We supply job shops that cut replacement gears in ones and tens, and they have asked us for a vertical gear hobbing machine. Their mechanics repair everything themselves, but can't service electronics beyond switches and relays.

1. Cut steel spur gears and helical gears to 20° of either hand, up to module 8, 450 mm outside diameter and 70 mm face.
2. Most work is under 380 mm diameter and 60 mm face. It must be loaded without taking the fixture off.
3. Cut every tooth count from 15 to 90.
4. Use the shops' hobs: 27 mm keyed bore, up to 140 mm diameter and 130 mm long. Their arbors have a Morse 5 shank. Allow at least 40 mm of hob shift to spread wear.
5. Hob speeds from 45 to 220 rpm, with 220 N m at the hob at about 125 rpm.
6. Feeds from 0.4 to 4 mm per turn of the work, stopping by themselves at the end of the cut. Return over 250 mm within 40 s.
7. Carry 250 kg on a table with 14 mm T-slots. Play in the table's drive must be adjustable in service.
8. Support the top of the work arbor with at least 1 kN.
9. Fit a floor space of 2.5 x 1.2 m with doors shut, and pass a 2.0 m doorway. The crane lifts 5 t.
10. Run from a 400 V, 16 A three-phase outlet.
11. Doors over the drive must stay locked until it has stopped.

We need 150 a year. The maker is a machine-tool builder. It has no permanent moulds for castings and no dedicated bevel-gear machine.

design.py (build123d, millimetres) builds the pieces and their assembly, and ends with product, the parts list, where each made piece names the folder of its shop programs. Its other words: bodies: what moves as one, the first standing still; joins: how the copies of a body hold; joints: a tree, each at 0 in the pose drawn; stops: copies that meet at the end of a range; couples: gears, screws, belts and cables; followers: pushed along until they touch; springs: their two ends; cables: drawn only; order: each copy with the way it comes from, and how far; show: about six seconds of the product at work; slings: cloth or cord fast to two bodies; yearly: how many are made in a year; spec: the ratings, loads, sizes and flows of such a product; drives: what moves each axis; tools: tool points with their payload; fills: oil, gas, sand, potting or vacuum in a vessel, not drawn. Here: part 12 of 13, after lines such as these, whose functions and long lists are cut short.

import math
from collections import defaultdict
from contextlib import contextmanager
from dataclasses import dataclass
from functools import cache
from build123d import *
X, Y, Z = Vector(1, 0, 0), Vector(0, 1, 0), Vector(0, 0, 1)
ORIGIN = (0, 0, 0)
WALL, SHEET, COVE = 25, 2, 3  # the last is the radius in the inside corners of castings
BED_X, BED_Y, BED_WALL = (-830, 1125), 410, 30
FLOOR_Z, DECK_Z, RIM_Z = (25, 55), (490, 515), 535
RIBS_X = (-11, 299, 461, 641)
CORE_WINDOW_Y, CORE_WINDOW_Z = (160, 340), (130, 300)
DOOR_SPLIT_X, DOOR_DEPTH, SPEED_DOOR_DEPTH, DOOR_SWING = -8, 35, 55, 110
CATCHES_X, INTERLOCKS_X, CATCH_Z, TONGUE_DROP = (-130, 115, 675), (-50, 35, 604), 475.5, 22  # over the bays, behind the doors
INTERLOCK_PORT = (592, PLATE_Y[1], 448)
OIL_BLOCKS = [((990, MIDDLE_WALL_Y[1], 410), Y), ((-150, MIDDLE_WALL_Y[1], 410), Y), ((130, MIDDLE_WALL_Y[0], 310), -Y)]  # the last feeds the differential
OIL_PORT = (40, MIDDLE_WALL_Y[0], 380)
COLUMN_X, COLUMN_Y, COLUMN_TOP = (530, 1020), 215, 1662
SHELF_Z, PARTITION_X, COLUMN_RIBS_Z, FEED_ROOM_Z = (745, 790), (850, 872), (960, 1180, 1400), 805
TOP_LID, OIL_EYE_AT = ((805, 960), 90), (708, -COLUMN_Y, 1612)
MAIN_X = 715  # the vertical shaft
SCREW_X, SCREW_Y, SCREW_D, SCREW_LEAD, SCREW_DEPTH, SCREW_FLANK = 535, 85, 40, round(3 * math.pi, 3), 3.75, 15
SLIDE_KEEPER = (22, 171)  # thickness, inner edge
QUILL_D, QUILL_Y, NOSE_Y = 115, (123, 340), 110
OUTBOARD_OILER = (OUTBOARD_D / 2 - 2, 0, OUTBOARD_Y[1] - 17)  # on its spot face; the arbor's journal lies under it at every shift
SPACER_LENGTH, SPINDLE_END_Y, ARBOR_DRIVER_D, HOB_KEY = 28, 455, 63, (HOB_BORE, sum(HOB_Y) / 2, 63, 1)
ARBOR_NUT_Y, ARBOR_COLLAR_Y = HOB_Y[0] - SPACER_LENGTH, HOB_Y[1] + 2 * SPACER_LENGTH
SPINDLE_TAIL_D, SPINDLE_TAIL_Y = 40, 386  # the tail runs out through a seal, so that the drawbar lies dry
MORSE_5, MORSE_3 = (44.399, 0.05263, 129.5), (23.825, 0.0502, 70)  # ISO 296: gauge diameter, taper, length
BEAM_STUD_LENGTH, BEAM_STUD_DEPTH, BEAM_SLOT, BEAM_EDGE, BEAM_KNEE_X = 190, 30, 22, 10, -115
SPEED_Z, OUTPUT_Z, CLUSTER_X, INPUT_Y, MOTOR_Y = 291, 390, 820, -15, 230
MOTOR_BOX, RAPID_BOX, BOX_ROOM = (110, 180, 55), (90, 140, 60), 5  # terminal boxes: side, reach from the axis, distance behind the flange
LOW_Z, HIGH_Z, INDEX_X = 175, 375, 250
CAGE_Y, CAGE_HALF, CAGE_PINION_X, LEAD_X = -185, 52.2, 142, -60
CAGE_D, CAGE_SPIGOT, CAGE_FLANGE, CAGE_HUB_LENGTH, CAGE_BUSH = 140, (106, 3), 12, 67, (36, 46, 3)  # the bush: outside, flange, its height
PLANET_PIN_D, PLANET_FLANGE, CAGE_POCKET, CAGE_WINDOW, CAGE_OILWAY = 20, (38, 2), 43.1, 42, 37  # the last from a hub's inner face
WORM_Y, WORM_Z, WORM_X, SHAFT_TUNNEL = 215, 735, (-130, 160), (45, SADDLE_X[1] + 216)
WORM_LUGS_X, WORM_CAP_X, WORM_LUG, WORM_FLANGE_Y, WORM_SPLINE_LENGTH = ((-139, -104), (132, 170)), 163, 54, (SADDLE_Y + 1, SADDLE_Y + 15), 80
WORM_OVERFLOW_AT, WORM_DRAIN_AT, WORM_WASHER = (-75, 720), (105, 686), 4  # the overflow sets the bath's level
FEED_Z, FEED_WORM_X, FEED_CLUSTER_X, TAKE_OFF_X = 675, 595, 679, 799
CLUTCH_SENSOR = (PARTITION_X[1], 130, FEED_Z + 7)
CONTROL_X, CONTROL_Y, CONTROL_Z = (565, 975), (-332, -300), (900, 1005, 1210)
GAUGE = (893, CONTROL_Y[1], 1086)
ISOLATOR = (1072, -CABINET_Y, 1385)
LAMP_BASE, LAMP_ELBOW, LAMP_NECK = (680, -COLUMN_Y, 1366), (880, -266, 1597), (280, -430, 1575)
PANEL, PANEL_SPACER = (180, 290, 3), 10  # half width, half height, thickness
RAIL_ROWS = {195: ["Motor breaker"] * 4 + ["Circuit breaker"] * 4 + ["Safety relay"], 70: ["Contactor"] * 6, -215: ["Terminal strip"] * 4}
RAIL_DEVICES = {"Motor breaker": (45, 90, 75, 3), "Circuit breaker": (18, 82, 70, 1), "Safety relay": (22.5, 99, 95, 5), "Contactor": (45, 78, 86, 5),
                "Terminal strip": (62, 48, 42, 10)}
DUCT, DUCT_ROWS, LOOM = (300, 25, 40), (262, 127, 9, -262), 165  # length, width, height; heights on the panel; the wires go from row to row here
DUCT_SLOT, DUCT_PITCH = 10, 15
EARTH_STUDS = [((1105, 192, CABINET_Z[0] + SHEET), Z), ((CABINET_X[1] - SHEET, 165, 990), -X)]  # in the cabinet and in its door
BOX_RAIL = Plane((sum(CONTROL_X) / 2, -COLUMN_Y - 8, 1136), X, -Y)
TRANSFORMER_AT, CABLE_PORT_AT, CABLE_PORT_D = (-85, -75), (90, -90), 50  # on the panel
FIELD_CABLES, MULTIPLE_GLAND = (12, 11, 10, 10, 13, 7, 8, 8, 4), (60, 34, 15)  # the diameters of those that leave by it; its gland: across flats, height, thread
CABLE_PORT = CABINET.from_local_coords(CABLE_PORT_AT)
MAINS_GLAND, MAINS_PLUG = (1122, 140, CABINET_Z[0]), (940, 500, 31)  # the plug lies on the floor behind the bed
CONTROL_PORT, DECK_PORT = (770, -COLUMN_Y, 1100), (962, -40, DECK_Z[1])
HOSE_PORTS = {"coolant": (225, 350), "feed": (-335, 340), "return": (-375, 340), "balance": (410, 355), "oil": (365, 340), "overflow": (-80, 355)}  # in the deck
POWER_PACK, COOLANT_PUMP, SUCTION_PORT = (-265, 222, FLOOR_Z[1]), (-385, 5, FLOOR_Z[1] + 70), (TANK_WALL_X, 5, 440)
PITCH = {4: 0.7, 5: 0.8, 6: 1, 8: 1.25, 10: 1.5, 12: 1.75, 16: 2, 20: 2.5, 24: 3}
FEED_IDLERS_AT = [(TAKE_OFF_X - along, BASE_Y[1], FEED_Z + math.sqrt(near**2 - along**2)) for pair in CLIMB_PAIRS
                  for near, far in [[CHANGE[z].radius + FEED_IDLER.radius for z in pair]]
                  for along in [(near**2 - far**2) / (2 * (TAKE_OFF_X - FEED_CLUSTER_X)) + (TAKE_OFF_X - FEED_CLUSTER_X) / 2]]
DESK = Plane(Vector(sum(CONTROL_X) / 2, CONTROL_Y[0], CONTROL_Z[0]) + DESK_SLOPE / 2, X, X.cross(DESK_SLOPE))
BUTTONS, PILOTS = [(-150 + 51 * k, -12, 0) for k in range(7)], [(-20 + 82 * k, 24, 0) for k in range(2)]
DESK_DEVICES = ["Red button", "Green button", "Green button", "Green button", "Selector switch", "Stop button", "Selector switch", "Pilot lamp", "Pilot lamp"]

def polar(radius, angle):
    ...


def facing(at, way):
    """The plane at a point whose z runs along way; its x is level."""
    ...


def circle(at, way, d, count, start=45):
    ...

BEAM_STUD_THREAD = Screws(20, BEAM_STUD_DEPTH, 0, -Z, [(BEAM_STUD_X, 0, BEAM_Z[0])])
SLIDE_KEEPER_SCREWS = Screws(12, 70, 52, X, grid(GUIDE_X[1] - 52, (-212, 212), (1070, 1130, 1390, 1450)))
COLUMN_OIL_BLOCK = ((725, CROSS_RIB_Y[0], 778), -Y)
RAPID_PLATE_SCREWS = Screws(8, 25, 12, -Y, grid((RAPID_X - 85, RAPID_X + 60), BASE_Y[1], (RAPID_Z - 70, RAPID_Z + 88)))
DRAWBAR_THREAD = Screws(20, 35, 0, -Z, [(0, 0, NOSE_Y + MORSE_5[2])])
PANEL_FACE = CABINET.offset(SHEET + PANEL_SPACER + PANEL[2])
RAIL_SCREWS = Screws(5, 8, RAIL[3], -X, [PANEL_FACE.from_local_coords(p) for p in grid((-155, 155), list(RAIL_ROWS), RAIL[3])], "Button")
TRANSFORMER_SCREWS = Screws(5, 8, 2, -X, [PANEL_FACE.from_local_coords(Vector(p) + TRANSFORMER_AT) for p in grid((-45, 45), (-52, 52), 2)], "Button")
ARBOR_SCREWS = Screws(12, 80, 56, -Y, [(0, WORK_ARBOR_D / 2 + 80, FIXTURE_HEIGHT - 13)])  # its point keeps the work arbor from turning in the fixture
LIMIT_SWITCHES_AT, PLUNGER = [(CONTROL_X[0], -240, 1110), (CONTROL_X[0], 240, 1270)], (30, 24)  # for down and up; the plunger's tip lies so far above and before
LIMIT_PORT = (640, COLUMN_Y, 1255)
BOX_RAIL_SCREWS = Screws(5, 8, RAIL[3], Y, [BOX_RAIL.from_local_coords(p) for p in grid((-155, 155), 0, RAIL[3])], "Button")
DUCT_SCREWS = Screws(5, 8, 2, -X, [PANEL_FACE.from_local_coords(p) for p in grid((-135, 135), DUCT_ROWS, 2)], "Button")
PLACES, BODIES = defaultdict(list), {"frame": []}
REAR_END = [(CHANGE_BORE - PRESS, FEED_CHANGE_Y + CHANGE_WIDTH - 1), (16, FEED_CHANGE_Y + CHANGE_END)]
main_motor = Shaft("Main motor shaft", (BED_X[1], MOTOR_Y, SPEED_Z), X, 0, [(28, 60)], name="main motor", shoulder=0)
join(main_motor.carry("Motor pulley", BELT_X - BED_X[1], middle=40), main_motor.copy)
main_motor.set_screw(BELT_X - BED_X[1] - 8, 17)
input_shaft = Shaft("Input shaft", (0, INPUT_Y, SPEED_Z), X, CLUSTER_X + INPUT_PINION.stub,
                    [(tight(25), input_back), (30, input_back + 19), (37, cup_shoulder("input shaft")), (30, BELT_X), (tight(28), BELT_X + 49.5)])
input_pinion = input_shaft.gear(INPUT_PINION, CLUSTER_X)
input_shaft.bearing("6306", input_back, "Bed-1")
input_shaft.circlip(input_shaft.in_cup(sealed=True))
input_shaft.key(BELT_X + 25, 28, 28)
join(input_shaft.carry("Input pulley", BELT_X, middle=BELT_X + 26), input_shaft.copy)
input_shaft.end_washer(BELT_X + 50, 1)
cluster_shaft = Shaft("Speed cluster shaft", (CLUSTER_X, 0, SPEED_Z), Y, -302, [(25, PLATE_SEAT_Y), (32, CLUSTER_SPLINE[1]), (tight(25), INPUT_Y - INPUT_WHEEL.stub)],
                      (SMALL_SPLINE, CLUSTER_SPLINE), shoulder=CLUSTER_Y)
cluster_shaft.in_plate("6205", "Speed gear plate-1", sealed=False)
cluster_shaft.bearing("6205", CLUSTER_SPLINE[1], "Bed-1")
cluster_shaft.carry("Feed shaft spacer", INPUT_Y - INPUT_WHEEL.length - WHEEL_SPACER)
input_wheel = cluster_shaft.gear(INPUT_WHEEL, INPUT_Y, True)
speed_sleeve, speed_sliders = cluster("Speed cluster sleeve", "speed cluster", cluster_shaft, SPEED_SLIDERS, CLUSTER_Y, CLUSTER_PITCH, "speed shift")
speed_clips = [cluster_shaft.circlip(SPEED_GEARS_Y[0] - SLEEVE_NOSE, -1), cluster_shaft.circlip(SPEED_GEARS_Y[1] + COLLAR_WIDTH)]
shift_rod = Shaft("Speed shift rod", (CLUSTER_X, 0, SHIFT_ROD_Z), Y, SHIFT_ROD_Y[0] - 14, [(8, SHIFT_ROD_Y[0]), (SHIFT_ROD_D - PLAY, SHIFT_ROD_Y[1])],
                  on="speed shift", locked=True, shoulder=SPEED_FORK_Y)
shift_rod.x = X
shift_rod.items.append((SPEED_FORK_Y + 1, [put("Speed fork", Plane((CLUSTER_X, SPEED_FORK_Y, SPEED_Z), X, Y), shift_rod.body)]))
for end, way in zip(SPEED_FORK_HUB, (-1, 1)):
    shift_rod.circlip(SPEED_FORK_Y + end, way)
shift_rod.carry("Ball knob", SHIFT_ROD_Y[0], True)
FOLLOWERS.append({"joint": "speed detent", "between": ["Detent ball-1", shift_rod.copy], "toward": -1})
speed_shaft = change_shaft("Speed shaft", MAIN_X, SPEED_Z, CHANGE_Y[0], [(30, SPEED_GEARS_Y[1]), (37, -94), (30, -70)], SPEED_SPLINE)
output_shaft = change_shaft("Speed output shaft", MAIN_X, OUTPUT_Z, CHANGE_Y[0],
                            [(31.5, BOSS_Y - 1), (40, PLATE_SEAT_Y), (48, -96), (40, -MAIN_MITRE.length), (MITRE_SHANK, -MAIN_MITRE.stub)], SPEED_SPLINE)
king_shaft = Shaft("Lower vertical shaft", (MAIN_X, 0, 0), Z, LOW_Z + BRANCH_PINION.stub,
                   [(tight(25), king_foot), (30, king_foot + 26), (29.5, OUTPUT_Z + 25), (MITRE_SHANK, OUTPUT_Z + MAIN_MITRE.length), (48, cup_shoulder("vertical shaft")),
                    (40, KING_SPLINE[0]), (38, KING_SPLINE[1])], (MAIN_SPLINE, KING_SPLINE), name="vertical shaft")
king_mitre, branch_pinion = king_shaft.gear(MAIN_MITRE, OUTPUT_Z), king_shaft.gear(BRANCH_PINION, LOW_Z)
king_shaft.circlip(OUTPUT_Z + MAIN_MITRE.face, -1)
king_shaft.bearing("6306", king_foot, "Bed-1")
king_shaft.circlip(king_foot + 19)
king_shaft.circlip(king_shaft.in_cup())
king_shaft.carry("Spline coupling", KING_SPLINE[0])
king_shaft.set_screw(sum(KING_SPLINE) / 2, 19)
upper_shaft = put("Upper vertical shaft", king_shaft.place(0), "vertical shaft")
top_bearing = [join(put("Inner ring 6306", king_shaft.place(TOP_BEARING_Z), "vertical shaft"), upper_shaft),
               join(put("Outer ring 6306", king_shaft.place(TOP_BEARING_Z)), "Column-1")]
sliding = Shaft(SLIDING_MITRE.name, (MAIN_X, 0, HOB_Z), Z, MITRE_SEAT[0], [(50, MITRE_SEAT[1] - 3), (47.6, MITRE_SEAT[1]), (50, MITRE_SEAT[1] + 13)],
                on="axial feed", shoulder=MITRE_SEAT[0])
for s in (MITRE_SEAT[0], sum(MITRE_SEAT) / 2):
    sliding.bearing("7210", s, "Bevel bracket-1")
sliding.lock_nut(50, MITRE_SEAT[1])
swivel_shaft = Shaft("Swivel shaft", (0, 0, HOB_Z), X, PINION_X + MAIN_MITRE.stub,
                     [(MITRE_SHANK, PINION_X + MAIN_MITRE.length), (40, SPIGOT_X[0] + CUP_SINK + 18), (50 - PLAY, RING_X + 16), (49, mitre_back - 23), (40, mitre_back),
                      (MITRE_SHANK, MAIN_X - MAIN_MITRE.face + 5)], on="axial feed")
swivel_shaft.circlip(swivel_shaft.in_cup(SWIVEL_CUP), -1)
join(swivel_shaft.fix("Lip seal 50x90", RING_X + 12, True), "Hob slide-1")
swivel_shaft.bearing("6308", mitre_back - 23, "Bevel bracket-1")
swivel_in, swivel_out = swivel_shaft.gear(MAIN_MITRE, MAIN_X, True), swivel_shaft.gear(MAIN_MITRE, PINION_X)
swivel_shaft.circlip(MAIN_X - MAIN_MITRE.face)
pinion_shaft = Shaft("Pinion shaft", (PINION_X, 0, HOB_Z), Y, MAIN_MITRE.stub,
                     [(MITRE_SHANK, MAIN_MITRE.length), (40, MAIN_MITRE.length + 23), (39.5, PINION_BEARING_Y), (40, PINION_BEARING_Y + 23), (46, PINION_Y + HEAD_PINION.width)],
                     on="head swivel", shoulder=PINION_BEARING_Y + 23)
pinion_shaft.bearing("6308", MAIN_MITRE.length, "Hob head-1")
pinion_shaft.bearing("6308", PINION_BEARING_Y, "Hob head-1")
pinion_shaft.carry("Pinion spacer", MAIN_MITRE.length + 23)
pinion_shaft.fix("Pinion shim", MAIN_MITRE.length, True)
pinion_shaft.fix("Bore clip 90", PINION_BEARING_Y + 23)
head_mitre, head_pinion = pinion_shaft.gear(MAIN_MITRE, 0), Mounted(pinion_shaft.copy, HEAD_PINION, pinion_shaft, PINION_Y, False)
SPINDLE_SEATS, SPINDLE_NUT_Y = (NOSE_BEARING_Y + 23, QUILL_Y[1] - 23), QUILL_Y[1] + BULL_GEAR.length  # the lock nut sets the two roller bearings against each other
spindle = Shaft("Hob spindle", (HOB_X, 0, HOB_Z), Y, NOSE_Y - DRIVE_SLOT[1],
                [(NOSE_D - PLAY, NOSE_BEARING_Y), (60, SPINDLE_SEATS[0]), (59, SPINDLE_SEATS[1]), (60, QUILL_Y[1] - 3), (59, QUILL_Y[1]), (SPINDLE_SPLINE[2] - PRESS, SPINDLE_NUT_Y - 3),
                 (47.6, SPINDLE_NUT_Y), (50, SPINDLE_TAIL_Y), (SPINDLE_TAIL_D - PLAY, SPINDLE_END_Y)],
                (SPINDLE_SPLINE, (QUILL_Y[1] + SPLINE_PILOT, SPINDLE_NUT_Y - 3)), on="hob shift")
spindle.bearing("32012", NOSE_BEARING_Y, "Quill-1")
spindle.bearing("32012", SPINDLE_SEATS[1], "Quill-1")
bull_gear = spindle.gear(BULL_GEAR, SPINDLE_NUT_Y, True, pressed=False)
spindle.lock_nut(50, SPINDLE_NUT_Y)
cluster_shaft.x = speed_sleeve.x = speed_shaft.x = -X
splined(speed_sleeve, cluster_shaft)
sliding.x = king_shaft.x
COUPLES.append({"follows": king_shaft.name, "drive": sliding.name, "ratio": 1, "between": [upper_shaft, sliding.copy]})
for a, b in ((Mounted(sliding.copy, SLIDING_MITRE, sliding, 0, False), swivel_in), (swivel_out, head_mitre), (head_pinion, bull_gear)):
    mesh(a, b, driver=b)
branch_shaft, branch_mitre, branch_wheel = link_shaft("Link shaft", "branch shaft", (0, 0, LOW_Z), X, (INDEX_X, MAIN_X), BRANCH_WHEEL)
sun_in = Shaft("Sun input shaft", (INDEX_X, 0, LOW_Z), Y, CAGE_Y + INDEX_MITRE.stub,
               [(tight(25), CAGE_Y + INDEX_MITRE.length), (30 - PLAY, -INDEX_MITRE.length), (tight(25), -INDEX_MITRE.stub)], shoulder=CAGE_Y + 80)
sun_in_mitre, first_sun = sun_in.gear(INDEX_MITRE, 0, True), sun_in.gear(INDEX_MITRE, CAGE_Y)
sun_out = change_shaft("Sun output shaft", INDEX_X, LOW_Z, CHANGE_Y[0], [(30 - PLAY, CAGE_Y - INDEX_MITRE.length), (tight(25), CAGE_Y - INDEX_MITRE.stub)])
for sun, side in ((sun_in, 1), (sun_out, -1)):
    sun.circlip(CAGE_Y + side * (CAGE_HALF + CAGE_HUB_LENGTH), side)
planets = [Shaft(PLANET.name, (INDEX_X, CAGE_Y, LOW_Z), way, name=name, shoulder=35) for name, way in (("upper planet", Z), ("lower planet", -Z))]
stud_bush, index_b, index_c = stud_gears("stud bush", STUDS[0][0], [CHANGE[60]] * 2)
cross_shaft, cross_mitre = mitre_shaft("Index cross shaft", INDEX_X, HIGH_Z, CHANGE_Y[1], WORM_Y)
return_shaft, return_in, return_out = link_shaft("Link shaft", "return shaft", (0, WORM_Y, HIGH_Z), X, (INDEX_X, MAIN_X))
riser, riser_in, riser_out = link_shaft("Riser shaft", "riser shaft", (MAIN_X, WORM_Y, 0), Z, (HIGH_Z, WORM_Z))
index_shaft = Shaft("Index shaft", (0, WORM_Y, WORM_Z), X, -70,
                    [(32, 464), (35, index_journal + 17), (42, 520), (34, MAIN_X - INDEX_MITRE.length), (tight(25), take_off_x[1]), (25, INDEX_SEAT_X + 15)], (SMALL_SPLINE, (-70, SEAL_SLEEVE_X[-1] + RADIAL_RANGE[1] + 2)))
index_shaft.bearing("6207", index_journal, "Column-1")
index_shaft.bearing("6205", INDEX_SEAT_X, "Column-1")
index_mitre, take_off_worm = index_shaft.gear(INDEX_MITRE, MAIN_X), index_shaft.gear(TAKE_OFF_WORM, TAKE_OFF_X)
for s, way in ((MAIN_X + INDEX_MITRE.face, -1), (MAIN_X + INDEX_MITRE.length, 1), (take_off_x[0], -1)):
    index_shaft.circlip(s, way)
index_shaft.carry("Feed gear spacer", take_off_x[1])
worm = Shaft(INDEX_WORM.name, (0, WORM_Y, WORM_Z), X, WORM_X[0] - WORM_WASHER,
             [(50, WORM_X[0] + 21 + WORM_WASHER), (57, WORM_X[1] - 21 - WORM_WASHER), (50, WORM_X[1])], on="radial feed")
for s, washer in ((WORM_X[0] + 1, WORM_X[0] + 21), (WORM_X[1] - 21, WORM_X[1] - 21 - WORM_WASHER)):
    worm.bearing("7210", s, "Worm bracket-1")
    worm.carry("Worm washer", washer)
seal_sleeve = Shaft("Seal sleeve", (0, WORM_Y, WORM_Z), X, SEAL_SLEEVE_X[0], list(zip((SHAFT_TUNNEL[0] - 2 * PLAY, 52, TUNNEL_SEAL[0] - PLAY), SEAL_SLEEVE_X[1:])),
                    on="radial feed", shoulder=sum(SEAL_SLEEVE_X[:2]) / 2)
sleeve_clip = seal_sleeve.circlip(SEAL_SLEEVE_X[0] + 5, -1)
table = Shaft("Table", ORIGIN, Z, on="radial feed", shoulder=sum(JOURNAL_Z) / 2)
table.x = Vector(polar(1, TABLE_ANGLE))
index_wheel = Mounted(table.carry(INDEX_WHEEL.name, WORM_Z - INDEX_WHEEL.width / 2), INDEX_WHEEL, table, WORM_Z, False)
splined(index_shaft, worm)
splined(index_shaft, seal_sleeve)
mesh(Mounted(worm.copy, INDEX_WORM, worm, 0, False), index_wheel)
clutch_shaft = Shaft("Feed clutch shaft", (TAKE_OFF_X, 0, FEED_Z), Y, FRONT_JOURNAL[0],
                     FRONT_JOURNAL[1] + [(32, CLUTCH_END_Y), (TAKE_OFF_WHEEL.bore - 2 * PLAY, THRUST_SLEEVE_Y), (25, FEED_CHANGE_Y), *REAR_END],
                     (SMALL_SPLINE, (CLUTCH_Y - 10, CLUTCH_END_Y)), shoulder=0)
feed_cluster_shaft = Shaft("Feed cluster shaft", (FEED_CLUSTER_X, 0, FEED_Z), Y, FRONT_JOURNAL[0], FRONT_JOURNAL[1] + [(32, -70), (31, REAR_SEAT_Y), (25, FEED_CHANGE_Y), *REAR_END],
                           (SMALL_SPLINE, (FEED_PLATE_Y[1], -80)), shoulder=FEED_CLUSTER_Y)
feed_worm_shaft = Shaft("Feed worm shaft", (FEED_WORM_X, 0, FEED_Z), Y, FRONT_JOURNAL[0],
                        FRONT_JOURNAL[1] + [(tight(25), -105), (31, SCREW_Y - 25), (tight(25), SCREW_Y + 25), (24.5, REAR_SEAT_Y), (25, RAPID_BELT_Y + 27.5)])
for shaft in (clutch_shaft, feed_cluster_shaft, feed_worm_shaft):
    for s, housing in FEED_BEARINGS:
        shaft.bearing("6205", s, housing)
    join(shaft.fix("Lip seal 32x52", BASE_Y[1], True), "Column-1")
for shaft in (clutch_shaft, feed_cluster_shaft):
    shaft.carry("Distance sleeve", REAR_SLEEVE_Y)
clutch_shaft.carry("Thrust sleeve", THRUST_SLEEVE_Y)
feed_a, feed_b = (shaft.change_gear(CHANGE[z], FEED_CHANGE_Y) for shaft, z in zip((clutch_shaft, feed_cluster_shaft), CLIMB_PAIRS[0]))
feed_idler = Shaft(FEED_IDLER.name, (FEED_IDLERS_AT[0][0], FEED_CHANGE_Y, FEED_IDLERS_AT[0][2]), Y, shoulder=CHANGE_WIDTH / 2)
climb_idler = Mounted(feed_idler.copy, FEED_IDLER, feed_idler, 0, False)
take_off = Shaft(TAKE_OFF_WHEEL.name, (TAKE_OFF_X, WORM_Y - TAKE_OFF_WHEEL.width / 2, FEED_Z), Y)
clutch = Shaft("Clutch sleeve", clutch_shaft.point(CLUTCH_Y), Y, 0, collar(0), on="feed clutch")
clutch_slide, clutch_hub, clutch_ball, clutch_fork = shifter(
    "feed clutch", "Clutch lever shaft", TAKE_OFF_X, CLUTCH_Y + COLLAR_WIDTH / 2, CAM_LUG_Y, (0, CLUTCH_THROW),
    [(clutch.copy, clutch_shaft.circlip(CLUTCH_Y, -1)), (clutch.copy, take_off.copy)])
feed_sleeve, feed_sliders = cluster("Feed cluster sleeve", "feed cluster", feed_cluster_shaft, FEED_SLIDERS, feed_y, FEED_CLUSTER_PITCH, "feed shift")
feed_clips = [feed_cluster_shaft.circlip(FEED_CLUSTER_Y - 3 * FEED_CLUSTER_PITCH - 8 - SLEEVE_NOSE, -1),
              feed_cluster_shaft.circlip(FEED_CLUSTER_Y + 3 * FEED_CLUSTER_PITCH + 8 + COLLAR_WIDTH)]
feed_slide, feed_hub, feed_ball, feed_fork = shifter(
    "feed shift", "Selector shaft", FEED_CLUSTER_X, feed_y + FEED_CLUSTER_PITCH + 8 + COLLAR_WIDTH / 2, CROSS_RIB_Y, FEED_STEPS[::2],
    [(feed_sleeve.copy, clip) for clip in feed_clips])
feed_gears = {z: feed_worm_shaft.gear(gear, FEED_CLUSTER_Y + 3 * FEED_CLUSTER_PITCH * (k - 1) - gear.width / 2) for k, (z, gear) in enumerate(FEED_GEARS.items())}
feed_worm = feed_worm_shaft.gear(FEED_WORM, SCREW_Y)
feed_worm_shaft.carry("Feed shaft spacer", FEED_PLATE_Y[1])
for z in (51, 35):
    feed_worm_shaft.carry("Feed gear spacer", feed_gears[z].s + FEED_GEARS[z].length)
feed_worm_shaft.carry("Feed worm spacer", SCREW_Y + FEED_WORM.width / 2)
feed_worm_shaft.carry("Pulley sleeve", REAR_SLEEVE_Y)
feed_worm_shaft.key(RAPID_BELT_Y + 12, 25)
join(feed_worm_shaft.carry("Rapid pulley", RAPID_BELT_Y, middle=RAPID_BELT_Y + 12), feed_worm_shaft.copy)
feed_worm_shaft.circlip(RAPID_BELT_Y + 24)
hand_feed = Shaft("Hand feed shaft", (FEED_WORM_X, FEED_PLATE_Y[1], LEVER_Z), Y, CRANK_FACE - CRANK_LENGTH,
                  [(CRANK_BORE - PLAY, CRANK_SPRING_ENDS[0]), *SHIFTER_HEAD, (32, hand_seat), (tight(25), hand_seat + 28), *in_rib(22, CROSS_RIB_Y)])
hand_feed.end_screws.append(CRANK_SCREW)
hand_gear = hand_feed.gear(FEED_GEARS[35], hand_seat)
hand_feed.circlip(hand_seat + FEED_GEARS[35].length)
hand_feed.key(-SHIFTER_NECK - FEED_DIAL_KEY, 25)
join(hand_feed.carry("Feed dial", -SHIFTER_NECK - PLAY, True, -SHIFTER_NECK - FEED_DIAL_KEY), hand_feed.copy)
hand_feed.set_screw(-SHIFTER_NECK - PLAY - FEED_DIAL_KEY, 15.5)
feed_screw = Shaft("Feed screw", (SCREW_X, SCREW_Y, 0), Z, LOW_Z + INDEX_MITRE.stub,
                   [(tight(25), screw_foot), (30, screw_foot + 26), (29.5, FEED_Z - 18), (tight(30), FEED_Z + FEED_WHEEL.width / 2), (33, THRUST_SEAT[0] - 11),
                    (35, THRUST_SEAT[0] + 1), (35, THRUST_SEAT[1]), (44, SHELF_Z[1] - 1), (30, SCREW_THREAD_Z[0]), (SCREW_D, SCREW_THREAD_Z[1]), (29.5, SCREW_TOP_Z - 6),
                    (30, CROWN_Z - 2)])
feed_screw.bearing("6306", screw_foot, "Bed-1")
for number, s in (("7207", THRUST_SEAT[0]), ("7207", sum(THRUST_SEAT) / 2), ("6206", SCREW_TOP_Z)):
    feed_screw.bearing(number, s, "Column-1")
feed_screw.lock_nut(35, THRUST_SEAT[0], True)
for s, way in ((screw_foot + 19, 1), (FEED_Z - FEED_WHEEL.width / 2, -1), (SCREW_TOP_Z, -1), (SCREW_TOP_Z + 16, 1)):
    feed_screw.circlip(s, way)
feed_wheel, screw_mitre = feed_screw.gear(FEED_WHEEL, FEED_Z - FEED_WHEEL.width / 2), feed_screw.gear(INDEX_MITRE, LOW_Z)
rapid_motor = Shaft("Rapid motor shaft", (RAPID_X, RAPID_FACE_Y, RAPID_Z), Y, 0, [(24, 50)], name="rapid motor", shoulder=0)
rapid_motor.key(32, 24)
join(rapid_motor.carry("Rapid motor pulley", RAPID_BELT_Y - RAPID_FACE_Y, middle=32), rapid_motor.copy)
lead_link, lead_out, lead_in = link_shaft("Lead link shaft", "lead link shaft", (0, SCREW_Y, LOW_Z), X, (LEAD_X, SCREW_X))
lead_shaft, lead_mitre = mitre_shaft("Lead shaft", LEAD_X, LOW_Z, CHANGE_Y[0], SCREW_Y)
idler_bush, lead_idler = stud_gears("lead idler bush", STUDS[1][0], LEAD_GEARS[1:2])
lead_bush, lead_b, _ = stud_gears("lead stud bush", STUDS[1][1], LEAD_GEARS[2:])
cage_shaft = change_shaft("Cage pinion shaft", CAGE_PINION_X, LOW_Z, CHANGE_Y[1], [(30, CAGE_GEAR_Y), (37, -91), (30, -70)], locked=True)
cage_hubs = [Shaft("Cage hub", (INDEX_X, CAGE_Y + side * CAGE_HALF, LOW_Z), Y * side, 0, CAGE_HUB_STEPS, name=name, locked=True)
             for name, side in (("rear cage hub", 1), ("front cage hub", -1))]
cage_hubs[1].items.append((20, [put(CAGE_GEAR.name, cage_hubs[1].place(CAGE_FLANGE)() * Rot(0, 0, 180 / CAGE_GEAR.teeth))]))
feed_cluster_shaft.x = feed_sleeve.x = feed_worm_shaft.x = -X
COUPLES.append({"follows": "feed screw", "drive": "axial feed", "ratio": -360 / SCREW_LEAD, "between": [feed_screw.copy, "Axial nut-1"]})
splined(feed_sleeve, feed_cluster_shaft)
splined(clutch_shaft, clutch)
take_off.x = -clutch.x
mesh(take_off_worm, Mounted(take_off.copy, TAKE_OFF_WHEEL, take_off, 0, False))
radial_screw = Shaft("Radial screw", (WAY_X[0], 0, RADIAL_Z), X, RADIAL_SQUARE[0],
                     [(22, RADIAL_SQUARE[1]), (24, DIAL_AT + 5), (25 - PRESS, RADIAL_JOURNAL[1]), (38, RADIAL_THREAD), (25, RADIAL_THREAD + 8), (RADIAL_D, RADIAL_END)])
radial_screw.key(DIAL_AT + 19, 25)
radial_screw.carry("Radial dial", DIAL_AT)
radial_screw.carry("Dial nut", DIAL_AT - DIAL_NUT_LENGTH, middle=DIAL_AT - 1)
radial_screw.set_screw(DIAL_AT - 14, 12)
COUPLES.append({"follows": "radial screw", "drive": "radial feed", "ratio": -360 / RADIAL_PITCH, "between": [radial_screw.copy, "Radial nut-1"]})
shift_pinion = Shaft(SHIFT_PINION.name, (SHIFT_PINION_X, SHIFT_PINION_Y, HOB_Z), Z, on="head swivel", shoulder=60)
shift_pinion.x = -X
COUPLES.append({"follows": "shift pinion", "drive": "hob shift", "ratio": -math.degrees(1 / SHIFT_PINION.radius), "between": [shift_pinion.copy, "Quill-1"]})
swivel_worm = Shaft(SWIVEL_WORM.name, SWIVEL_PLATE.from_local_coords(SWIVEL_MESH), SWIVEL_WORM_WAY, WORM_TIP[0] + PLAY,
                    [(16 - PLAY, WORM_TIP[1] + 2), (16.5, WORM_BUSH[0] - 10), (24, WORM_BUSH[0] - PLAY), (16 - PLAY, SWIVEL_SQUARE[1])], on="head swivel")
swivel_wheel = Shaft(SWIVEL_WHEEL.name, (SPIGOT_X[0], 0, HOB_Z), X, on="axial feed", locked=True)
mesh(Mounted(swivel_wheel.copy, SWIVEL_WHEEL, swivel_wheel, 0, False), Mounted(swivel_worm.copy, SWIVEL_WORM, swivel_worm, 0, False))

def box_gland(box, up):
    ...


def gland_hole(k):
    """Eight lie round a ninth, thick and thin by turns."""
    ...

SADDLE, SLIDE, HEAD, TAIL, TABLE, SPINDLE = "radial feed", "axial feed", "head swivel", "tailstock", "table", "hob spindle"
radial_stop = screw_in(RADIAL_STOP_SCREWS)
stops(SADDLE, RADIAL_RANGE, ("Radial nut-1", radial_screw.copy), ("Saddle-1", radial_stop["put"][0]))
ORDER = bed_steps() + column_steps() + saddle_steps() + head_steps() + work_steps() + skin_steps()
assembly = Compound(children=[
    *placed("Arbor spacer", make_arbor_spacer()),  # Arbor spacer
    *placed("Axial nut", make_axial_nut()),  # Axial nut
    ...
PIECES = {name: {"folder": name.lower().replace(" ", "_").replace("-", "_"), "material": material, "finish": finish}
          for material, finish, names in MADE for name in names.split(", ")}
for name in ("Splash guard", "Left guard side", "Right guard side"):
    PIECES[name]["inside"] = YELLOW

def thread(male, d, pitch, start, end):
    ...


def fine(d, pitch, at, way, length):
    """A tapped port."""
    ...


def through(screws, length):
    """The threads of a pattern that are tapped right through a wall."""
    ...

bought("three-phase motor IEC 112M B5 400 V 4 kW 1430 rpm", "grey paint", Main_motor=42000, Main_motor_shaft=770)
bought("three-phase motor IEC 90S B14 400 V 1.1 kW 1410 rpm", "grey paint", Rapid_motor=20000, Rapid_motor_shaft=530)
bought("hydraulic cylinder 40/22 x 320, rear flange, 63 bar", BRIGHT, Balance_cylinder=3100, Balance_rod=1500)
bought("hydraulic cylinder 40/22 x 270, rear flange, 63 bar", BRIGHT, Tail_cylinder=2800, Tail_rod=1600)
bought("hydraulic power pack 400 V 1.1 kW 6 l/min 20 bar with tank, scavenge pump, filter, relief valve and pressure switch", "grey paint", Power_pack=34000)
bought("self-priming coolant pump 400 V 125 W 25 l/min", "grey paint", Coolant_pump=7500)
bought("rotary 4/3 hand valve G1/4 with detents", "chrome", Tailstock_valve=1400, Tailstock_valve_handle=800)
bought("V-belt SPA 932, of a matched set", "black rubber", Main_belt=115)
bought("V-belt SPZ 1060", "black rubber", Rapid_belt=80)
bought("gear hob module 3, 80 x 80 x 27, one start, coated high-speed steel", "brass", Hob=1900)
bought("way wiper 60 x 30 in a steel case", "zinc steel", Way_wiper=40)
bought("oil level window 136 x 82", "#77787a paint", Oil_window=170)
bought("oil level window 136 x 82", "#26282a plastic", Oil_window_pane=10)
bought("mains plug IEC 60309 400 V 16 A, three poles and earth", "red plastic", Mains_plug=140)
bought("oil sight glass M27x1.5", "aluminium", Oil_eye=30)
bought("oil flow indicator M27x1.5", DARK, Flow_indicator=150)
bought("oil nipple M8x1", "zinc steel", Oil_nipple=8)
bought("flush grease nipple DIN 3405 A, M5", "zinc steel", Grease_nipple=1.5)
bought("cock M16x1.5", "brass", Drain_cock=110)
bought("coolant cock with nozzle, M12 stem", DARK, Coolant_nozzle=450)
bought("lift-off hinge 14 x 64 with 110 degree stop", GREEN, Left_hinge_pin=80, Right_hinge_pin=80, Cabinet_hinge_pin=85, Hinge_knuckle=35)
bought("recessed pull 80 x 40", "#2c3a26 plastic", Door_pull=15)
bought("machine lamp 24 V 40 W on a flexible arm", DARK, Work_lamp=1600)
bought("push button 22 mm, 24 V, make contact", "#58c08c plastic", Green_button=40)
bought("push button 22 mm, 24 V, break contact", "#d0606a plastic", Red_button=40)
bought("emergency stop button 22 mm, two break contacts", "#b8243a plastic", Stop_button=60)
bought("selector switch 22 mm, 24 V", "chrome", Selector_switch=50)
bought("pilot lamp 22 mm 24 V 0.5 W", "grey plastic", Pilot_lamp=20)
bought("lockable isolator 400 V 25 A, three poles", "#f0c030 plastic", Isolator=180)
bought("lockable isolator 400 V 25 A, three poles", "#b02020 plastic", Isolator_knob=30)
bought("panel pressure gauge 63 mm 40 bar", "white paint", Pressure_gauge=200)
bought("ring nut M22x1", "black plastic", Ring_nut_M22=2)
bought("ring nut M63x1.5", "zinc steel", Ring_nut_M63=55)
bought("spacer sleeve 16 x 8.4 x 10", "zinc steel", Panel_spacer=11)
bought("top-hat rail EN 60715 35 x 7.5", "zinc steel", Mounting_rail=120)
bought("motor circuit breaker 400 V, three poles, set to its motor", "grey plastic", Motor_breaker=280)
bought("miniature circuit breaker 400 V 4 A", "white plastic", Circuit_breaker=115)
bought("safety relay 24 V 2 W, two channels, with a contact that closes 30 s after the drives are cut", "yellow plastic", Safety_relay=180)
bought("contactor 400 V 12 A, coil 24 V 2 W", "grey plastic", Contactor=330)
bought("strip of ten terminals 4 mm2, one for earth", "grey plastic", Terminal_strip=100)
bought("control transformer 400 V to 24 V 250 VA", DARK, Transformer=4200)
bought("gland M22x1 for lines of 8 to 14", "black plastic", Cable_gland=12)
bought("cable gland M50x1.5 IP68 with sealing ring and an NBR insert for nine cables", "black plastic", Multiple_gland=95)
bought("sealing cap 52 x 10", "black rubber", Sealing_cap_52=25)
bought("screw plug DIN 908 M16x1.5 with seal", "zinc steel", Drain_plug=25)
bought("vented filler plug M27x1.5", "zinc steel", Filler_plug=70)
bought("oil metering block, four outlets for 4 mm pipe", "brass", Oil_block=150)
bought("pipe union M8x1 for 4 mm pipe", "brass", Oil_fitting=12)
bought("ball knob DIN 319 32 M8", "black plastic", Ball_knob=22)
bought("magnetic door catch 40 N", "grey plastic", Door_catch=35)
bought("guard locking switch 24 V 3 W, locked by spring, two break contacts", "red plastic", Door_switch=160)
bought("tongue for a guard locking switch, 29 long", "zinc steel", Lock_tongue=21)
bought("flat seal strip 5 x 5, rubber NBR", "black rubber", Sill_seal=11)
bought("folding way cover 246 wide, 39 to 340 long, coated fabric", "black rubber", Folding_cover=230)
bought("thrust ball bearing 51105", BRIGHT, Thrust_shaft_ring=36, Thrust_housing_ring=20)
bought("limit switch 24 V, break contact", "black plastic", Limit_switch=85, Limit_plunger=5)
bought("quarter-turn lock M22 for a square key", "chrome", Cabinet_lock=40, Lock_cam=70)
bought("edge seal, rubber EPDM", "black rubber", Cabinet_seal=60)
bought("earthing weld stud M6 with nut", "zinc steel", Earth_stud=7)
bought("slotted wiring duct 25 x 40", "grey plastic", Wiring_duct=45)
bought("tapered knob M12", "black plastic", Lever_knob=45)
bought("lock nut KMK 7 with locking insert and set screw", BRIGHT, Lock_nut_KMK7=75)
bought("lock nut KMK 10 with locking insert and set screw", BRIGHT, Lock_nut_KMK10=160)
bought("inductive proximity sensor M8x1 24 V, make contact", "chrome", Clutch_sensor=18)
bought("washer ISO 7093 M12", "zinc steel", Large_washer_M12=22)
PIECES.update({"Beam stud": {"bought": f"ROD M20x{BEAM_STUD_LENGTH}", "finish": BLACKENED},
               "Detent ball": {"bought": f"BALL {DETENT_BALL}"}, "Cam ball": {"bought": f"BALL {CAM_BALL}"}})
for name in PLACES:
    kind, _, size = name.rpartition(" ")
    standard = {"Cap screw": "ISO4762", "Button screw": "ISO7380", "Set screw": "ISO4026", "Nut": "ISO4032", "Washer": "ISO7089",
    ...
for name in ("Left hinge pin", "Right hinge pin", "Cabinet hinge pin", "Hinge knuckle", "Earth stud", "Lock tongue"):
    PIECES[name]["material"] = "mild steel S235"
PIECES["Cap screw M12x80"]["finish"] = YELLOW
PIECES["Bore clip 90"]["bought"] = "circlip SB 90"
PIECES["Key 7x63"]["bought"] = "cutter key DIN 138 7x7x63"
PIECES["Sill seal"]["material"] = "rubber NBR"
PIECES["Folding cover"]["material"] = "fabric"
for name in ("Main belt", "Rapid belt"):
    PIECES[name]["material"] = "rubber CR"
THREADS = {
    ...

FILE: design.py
    "Cable gland": [thread(True, 22, 1, -10, 0)],
    "Ring nut M22": [thread(False, 22, 1, 0, 6)],
    "Ring nut M63": [thread(False, 63, 1.5, 0, 6)],
    "Pressure gauge": [thread(True, 63, 1.5, -30, 0)],
    **{name: [thread(True, 22, 1, -14, 0)] for name in (*DESK_DEVICES, "Isolator")},
    "Cabinet lock": [thread(True, 22, 1, -18, 0)],
    "Multiple gland": [thread(True, CABLE_PORT_D, 1.5, -MULTIPLE_GLAND[2], 0)],
    "Column": [fine(CABLE_PORT_D, 1.5, CABLE_PORT, -X, WALL), fine(22, 1, LIMIT_PORT, -Y, WALL), fine(27, 1.5, OIL_EYE_AT, Y, WALL), fine(8, 1, CLUTCH_SENSOR, -X, PARTITION_X[1] - PARTITION_X[0]),
               *through(RAPID_PLATE_SCREWS, WALL - RAPID_PLATE_SCREWS.grip), *(fine(12, 1.75, at, -Y, WALL) for at in FEED_IDLERS_AT)],
    "Control box": through(BOX_RAIL_SCREWS, 8),
    "Mounting panel": [fine(5, PITCH[5], PANEL_FACE.to_local_coords(p + s.way * s.grip), -Z, PANEL[2]) for s in (RAIL_SCREWS, TRANSFORMER_SCREWS, DUCT_SCREWS) for p in s.points],
    "Fixture base": through(ARBOR_SCREWS, ARBOR_SCREWS.length - ARBOR_SCREWS.grip),
    "Work nut": [thread(False, 24, 2, 0, 52)],
    "Hob spindle": [thread(True, 50, 1.5, SPINDLE_NUT_Y, SPINDLE_TAIL_Y)],
    **{shaft.copy[:-2]: [thread(True, 16, 2, REAR_END[1][1] - 22, REAR_END[1][1])] for shaft in (clutch_shaft, feed_cluster_shaft)},
    "Slide keeper": through(SLIDE_KEEPER_SCREWS.where(lambda p: p.Y < 0), SLIDE_KEEPER[0]),
    "Tailstock column": through(BEAM_STUD_THREAD, BEAM_STUD_DEPTH),
    "Hob arbor": [thread(True, 24, 1.5, ARBOR_NUT_Y - 24, ARBOR_NUT_Y + 3)],
    "Drawbar": [thread(True, 20, 2.5, NOSE_Y + MORSE_5[2] - DRAWBAR_THREAD.length - SPINDLE_END_Y, -198)],
    "Rapid motor": [thread(False, 8, 1.25, p, p - Z * 16) for p in circle(ORIGIN, Z, 115, 4)],
    "Balance rod": [thread(False, 12, 1.75, -26, 0)],
    "Tail rod": [thread(False, 12, 1.75, -26, 0)],
    "T-bolt M12x50": [thread(True, 12, 1.75, 15, 50)],
    "Oil eye": [thread(True, 27, 1.5, -12, 0)],
    "Flow indicator": [thread(True, 27, 1.5, -14, 0)],
    "Oil nipple": [thread(True, 8, 1, -8, 0)],
    "Grease nipple": [thread(True, 5, 0.8, -5, 0)],
    "Outboard bearing": [fine(8, 1, OUTBOARD_OILER, -X, 10)],
    "Drain cock": [thread(True, 16, 1.5, -14, 0)],
    "Coolant nozzle": [thread(True, 12, 1.75, -14, 0)],
    **{name: [thread(True, 8, 1.25, (0, 22, 15), (0, 36, 15))] for name in ("Left hinge pin", "Right hinge pin")},
}
for name, threads in THREADS.items():
    PIECES[name]["threads"] = threads


def line(d, finish, *through):
    """A cable or hose through (point, way) on the frame or (point, way, body)."""
    return {"d": d, "finish": finish, "through": [[body[0] if body else "frame", list(Vector(at)), list(way)] for at, way, *body in through]}


FIELD_TERMINALS = (-133, -90, -66, -112, -20, 45, 65, 85, 25)  # along the panel: the cables that leave the cabinet


def from_terminals(k):
    """From the terminals of the k-th cable through the port into the column."""
    port = CABLE_PORT + Vector(0, *gland_hole(k))
    return (PANEL_FACE.from_local_coords((FIELD_TERMINALS[k], min(RAIL_ROWS) + 24, 25)), Z), (port + (80, -20, -55), Z), (port + X * (MULTIPLE_GLAND[1] + 6), -X), (port - X * 35, -X)


def into_bed(k):
    """On through the column's rib and the deck."""
    shift = Vector(polar(14, 90 * min(k, 3)))
    return (*from_terminals(k), (Vector(900, 0, 970) + shift, -Z), (Vector(DECK_PORT) + Z * 260 + shift, -Z), (Vector(DECK_PORT) - Z * WALL + shift, -Z),
            (Vector(DECK_PORT[0], 80, 440) + shift, Y))


def through_ribs(y, z, last=0):
    return [((x + WALL / 2, y, z), -X) for x in RIBS_X[last:][::-1]]


def through_deck(name):
    return [((*HOSE_PORTS[name], z), Z) for z in (DECK_Z[0], DECK_Z[1] + 26)]


def from_pack(k):
    return Vector(POWER_PACK) + (40 - 45 * k, 70, 235), Z


def along_bed(k):
    """From the power pack over its filter and through two ribs."""
    return from_pack(k), ((-150, 280 + 25 * k, 360), X), *(((x + WALL / 2, 280 + 25 * k, 265), X) for x in RIBS_X[:2])


def oil_outlet(place, k):
    return facing(*place).from_local_coords((13 * k - 19.5, 0, 30))


def oil_inlet(place, end=1):
    return facing(*place).from_local_coords((49 * end, 0, 8))


def drip(place, k, mesh_at, *by, way=-Z):
    """A pipe from a metering block to just before the teeth of a bevel pair."""
    return line(4, "copper", (oil_outlet(place, k), Y), *by, (mesh_at, way))


def column_drip(k, *through):
    return line(4, "copper", (oil_outlet(COLUMN_OIL_BLOCK, k), -Y), *through)


def window(rib, way, y=200):
    return (RIBS_X[rib] + WALL / 2, y, CORE_WINDOW_Z[1] - 25), way


def door_switch(k, side):
    return (INTERLOCKS_X[k] + 18 * side, -BED_Y, CATCH_Z - 55), Y * side


DEVICES = {"Q": "Motor breaker", "F": "Circuit breaker", "A": "Safety relay", "K": "Contactor", "X": "Terminal strip"}


def terminal(mark):
    """Where a wire enters, and the way out. Q2^1 is the first upper terminal of the second motor breaker, Q2_1 the one under it; T1 is the transformer."""
    kind, number, side, pole = mark[0], int(mark[1]), 1 if mark[2] == "^" else -1, int(mark[3:])
    if kind == "T":
        return PANEL_FACE.from_local_coords(Vector(30 * pole - 45, 42 * side, 40) + TRANSFORMER_AT), Z * side
    width, height, _, poles = RAIL_DEVICES[DEVICES[kind]]
    return (PLACES[DEVICES[kind]][number - 1] * Pos(width * (pole - 0.5) / poles, side * height / 2, 15)).position, Z * side


def into_duct(mark):
    """A wire's way from a terminal through the nearest slot of the nearest duct, and that duct's height."""
    at, out = terminal(mark)
    if mark.startswith("T1_"):
        return [(at, out)], at.Z - 41  # free under the transformer
    row, middle = min((PANEL_FACE.origin.Z + row for row in DUCT_ROWS), key=lambda z: abs(z - at.Z)), DUCT_PITCH * round(at.Y / DUCT_PITCH)
    gap = Vector(min(at.X, PANEL_FACE.origin.X + DUCT[2] - 5), min(max(at.Y, middle - 2), middle + 2), row - out.Z * (DUCT[1] / 2 - 1))
    return [(at, out), (gap, out)], row


def wire(lane, d, finish, start, end):
    """Between two terminals on the panel, by the ducts next to them."""
    (lead, first), (tail, last), aside = into_duct(start), into_duct(end), 2 * (lane % 5 - 2)
    a, b, first, last = lead[-1][0], tail[-1][0], first + aside, last + aside
    x, y, down = PANEL_FACE.origin.X + 12 + 3 * (lane % 8), LOOM + 1.5 * aside, math.copysign(1, last - first)
    corners = [((x, min(a.Y + 12, y - 16), first), Y), ((x, y - 10, first), Y), ((x, y, first + 10 * down), Z * down), ((x, y, last - 10 * down), Z * down),
               ((x, y - 10, last), -Y), ((x, min(b.Y + 12, y - 16), last), -Y)]
    if first == last:
        along = Y * math.copysign(1, b.Y - a.Y)
        corners = [((x, y, first), along) for y in ((a.Y + 12 * along.Y, b.Y - 12 * along.Y) if abs(b.Y - a.Y) > 30 else ((a.Y + b.Y) / 2,))]
    return line(d, finish, *lead, *corners, *((at, -out) for at, out in tail[::-1]))


def out_of_duct(mark, side, aside=0):
    """From a terminal to the open end of its duct."""
    lead, row = into_duct(mark)
    x, y, _ = lead[-1][0]
    return *lead, *(((x, along, row + aside), Y * side) for along in (y + 10 * side, side * (DUCT[0] / 2 + 5)))


def three_phase(start, end, poles=(1, 2, 3)):
    return [(f"{start}{k}", f"{end}{pole}") for k, pole in enumerate(poles, 1)]


# Q1, K1 and K2: main motor. Q2, K3 and K4: rapid motor. Q3, K5: power pack. Q4, K6: coolant pump. F1, F2: transformer. F3: control. F4: lamp.
POWER_WIRES = [
    *(pair for k in (1, 2, 3) for pair in three_phase(f"Q{k}^", f"Q{k + 1}^")), *(pair for k, n in enumerate((1, 3, 5, 6), 1) for pair in three_phase(f"Q{k}_", f"K{n}^")),
    *(pair for k in (1, 3) for pair in three_phase(f"K{k}^", f"K{k + 1}^") + three_phase(f"K{k}_", f"K{k + 1}_", (3, 2, 1))),
    *three_phase("K1_", "X1_"), *three_phase("K3_", "X1_", (5, 6, 7)), *three_phase("K5_", "X1_", (8, 9, 10)), *three_phase("K6_", "X2_", (2, 3, 4)),
    ("Q4^1", "F1^1"), ("Q4^2", "F2^1"), ("F1_1", "T1^1"), ("F2_1", "T1^2"),
]
# A contactor's fourth pole holds it in and its fifth is the coil. The safety relay: supply, two channels, contact, delayed contact for the guard locks.
CONTROL_WIRES = [
    ("T1_1", "F3^1"), ("F3^1", "F4^1"), ("F3_1", "A1^1"), ("A1^1", "A1^4"), ("A1_4", "X2_6"), ("F4_1", "X3_10"), ("T1_2", "X4_1"), ("X4_1", "K6_5"), ("K6_5", "A1_1"),
    ("A1^2", "X4_3"), ("A1_2", "X3_7"), ("A1^3", "X4_4"), ("A1_3", "X3_8"), ("A1^4", "A1^5"), ("A1_5", "X4_5"),
    *((f"K{k}_5", f"K{k + 1}_5") for k in range(1, 6)), *((f"K{k}^5", f"X3_{k}") for k in range(1, 7)),
    ("K1^4", "K2^4"), ("K1_4", "K2_4"), ("K2^4", "X2_8"), ("K2_4", "X2_9"),
]


def box_lead(k, at, way):
    """From the k-th terminal of the control box to a device."""
    start, out = terminal(f"X{5 + k // 10}_{k % 10 + 1}")
    return line(2.5, "red plastic", (start, out), (((start.X + at.X) / 2, start.Y, max(at.Z + 5, CONTROL_Z[1])), (at - start).normalized()), (at, way))


PAST_PACK = ((-45, 70, 330), Y)  # the oil pipes pass the power pack here
# Outlet of the block, a bend, and the mouth: one pipe plays into the cage's window, and one drips into the oil hole of each hub.
HUB_OILWAY = CAGE_HALF + CAGE_OILWAY
DIFFERENTIAL_JETS = [(1, ((140, CAGE_Y, 240), -Z), ((INDEX_X - CAGE_D / 2 - 2, CAGE_Y, LOW_Z + 17), X)),
                     (0, ((225, CAGE_Y - HUB_OILWAY, 285), X), ((INDEX_X, CAGE_Y - HUB_OILWAY, LOW_Z + 31), -Z)),
                     (3, ((240, -112, 255), -Z), ((INDEX_X, CAGE_Y + HUB_OILWAY, LOW_Z + 33), Y))]

# Supply: 3 x 400 V 50 Hz 16 A and earth, 4 x 4 mm2, through the gland to the isolator. Control and lamp: 24 V 10 A from the transformer.
# Main motor 4 kW 8.8 A: breaker, reversing contactors, 4 x 2.5 mm2. Rapid motor 1.1 kW 2.7 A: breaker, reversing contactors, 4 x 1.5 mm2.
# Power pack 1.1 kW 2.7 A with its pressure switch: breaker, contactor, 7 x 1.5 mm2. Coolant pump 125 W 0.4 A: breaker, contactor, 4 x 1.5 mm2.
# Stop, start, rapid up and down, hob direction, emergency stop, pumps, two pilot lamps and the lower limit switch: 24 V, 18 x 0.75 mm2 to the control box.
# Clutch sensor: 24 V, 2 x 0.25 mm2, in series with the coils of K3 and K4, so that the rapid motor runs only with the feed clutch open.
# Upper limit switch: 24 V, 2 x 0.75 mm2. The emergency stop drops all contactors by the safety relay. Cabinet and door have earth studs.
# Work lamp 24 V 40 W: its own breaker, 2 x 1.5 mm2. Oil at 20 bar: by the hand valve to the tail cylinder and back, to the balance cylinder, and to five metering blocks,
# which feed the bed's eight bevel pairs, the differential, the table's ring way, the index worm, the radial nut, the feed box and, through the flow indicator, the sliding mitre and the feed screw.
# The spent oil and the overflow of the index worm's bath gather on the bed's floor, and the scavenge pump returns them through the filter to the tank.
# Three guard locks, their contacts in series: 24 V, 7 x 0.5 mm2 to the safety relay. It frees the doors 30 s after the drives are cut, when the flywheel has run down,
# and lets no contactor close while a door is open or unlocked.
CABLES = [
    line(14, "black rubber", (MAINS_PLUG, X), ((1100, 450, 190), Z), ((MAINS_GLAND[0], 450, 600), Z), ((MAINS_GLAND[0], 300, 730), -Y),
         (Vector(MAINS_GLAND) - Z * 26, Z), (Vector(MAINS_GLAND) + Z * 12, Z),
         ((1125, 0, 885), -Y), ((1110, -195, 980), Z), ((1090, -195, 1280), Z), (Vector(ISOLATOR) + (0, 30, -10), Z)),
    line(12, "black rubber", *into_bed(0), ((890, 175, 462), Y), (facing(main_motor.at, X).from_local_coords(box_gland(MOTOR_BOX, 1)), X)),
    line(11, "black rubber", *into_bed(1), ((900, 84, 442), -X), ((840, 82, 400), -X), ((760, 82, 300), -X), ((738, 140, 220), -Z), *through_ribs(200, 150), ((-110, 292, 255), -X), (Vector(POWER_PACK) + (60, 70, 200), -X)),
    line(10, "black rubber", *into_bed(2), ((860, 70, 400), -X), ((760, 69, 300), -X), ((730, 125, 220), -Z), *through_ribs(185, 160), ((-100, 90, 300), -X), (Vector(COOLANT_PUMP) + (200, 0, 60), -Z)),
    line(10, "black rubber", *from_terminals(3), ((930, 30, 970), -Z), ((900, -2, 810), -Z), ((900, -2, 640), -Z),
         (facing(rapid_motor.at, Y).from_local_coords(box_gland(RAPID_BOX, -1)), Y)),
    line(13, "grey rubber", *from_terminals(4), (Vector(CONTROL_PORT) + Y * 35, -Y), (Vector(CONTROL_PORT) - Y * 10, -Y),
         (BOX_RAIL.from_local_coords((5, 10, 45)), Z), (BOX_RAIL.from_local_coords((-35, 52, 30)), -X), (terminal("X6^1")[0], -Z)),
    *(wire(k, 3.2, "black plastic", *ends) for k, ends in enumerate(POWER_WIRES)),
    *(wire(k, 2.5, "red plastic", *ends) for k, ends in enumerate(CONTROL_WIRES)),
    *(line(4, "black plastic", *out_of_duct(f"Q1^{pole}", -1, 5 * pole - 10), (Vector(ISOLATOR) + (8 * pole - 16, 30, 10), -Z)) for pole in (1, 2, 3)),
    line(4, "#9ac020 plastic", *out_of_duct("X4_10", 1), (Vector(EARTH_STUDS[0][0]) + Z * 4, X)),
    line(4, "#9ac020 plastic", (Vector(EARTH_STUDS[0][0]) + Z * 4, X), ((1130, 150, 915), Z), (Vector(EARTH_STUDS[1][0]) - X * 4, Z)),
    *(box_lead(2 + 2 * k + n, DESK.from_local_coords((x + 10 * n - 5, y, -38)), DESK.z_dir) for k, (x, y, _) in enumerate(sorted(BUTTONS + PILOTS)) for n in (0, 1)),
    *(box_lead(n, Vector(LIMIT_SWITCHES_AT[0]) + (0, 4 * n - 2, -15), -X) for n in (0, 1)),
    line(8, "grey rubber", *from_terminals(7), ((900, 30, 1190), Z), (Vector(LIMIT_PORT) - Y * 35, Y), (Vector(LIMIT_PORT) + Y * 26, Y),
         *((Vector(LIMIT_SWITCHES_AT[1]) + (x, 0, -15), -X) for x in (22, 0))),
    line(4, "copper", (oil_inlet(OIL_BLOCKS[0]), -X), (Vector(DECK_PORT) - Z * WALL, Z), (Vector(DECK_PORT) + Z * 260, Z), ((880, -25, 970), Z),
         *((Vector(CONTROL_PORT) + (7, y, -7), -Y) for y in (35, -10)), ((GAUGE[0] - 30, -COLUMN_Y - 25, GAUGE[2]), X), (Vector(GAUGE) + Y * 28, -Y)),
    line(4, "grey rubber", *from_terminals(8), ((915, -35, 970), -Z), ((885, -60, 800), -Z), ((880, -20, 650), Y), ((880, 100, 650), Y), (Vector(CLUTCH_SENSOR) + X * 4, Z)),
    line(6, "copper", (oil_inlet(OIL_BLOCKS[0]), -X), (Vector(DECK_PORT) + (-12, -12, -WALL), Z), ((930, -90, 800), Z), ((860, -90, 840), -X), ((800, -75, 795), -Z),
         (oil_inlet(COLUMN_OIL_BLOCK), -X)),
    column_drip(0, ((660, -130, 790), -X), ((FEED_WORM_X + 50, feed_gears[51].s + 8, 770), -Z)),
    column_drip(1, ((715, -90, 835), Y), ((620, 40, 800), Y), ((FEED_WORM_X - 5, SCREW_Y, FEED_Z + 32), -Z)),

    column_drip(2, ((730, -90, 835), Y), ((770, 120, 795), Y), ((TAKE_OFF_X, WORM_Y, WORM_Z + 32), -Z)),
    column_drip(3, ((745, -170, 850), Z), ((745, -175, 1540), Z), (Vector(OIL_EYE_AT) + (5, 40, 0), -Y), (Vector(OIL_EYE_AT) + (5, 14, 0), -Y)),
    *(line(4, "copper", (Vector(OIL_EYE_AT) + (-4, 14, z), Y), (Vector(OIL_EYE_AT) + (-4, 40, z), Y), end)
      for z, end in ((-4, ((MAIN_X, -40, 1570), -Z)), (4, ((SCREW_X + 24, SCREW_Y, 1595), -X)))),
    line(7, "black rubber", *from_terminals(5), ((900, -30, 1190), Z), (Vector(LAMP_BASE) + Y * 35, -Y), (LAMP_BASE, -Y)),
    line(5, "grey rubber", door_switch(0, 1), ((DOOR_SPLIT_X, -385, 435), X), door_switch(1, -1)),
    line(5, "grey rubber", door_switch(1, 1), ((110, -340, 465), X), ((250, -330, 482), X), ((RIBS_X[2] + 12, -330, 450), X), ((550, -345, 435), X), door_switch(2, -1)),
    line(8, "grey rubber", *into_bed(6), ((860, 125, 440), -X), ((770, 125, 440), -X), ((738, 140, 300), -Z), window(3, -X, 215), ((592, 60, 420), -Y),
         (Vector(INTERLOCK_PORT) + Y * 220, -Y), (Vector(INTERLOCK_PORT) - Y * 26, -Y), (door_switch(2, 1)[0], -Y)),
    line(6, "copper", from_pack(-0.4), ((-260, 60, 400), -Y), (oil_inlet(OIL_BLOCKS[1]), X)),
    line(6, "copper", from_pack(0.5), ((-120, 235, 330), X), *(window(rib, X, 235) for rib in range(4)), ((740, 150, 300), -Y), ((770, 58, 330), X), ((900, 60, 420), X), ((935, -20, 410), -Y),
         (oil_inlet(OIL_BLOCKS[0]), X)),
    *(drip(OIL_BLOCKS[0], k, at, ((890, 60 + 6 * k, 455), -X), (by, -X), way=way) for k, (at, by, way) in enumerate((
        ((CLUSTER_X + 55, INPUT_Y - 18, SPEED_Z + 45), (870, 30, 420), -Z), ((MAIN_X + 42, -38, OUTPUT_Z + 42), (790, 10, 460), -Z),
        ((MAIN_X - 15, 38, LOW_Z + 42), (730, 82, 225), -Y), ((MAIN_X - 22, WORM_Y - 42, HIGH_Z + 30), (740, 92, 405), Y)))),
    drip(OIL_BLOCKS[1], 0, (LEAD_X + 28, SCREW_Y - 28, LOW_Z + 38), ((-90, 50, 330), X)),
    drip(OIL_BLOCKS[1], 1, (INDEX_X + 28, -28, LOW_Z + 38), PAST_PACK, window(0, X, 190), ((200, 20, 270), X)),
    drip(OIL_BLOCKS[1], 2, (INDEX_X + 28, WORM_Y - 28, HIGH_Z + 38), PAST_PACK, window(0, X), ((220, 200, 450), X)),
    drip(OIL_BLOCKS[1], 3, (SCREW_X - 22, SCREW_Y + 42, LOW_Z + 30), PAST_PACK, *(window(rib, X, 210) for rib in range(3)), ((SCREW_X - 22, 200, 235), -Z), way=-Y),
    line(6, "copper", (oil_inlet(OIL_BLOCKS[1], -1), X), PAST_PACK, window(0, X, 180), (Vector(OIL_PORT) + Y * 90, -Y), (OIL_PORT, -Y), ((45, -125, 335), -Z),
         (oil_inlet(OIL_BLOCKS[2], -1), X)),
    *(line(4, "copper", (oil_outlet(OIL_BLOCKS[2], k), -Y), by, end) for k, by, end in DIFFERENTIAL_JETS),
    line(8, "clear", ((WORM_OVERFLOW_AT[0], WORM_FLANGE_Y[1] + 16, WORM_OVERFLOW_AT[1]), Y, SADDLE), ((-130, 410, 690), -Z), *((at, -Z) for at, _ in through_deck("overflow")[::-1]),
         ((*HOSE_PORTS["overflow"], FLOOR_Z[1]), -Z)),
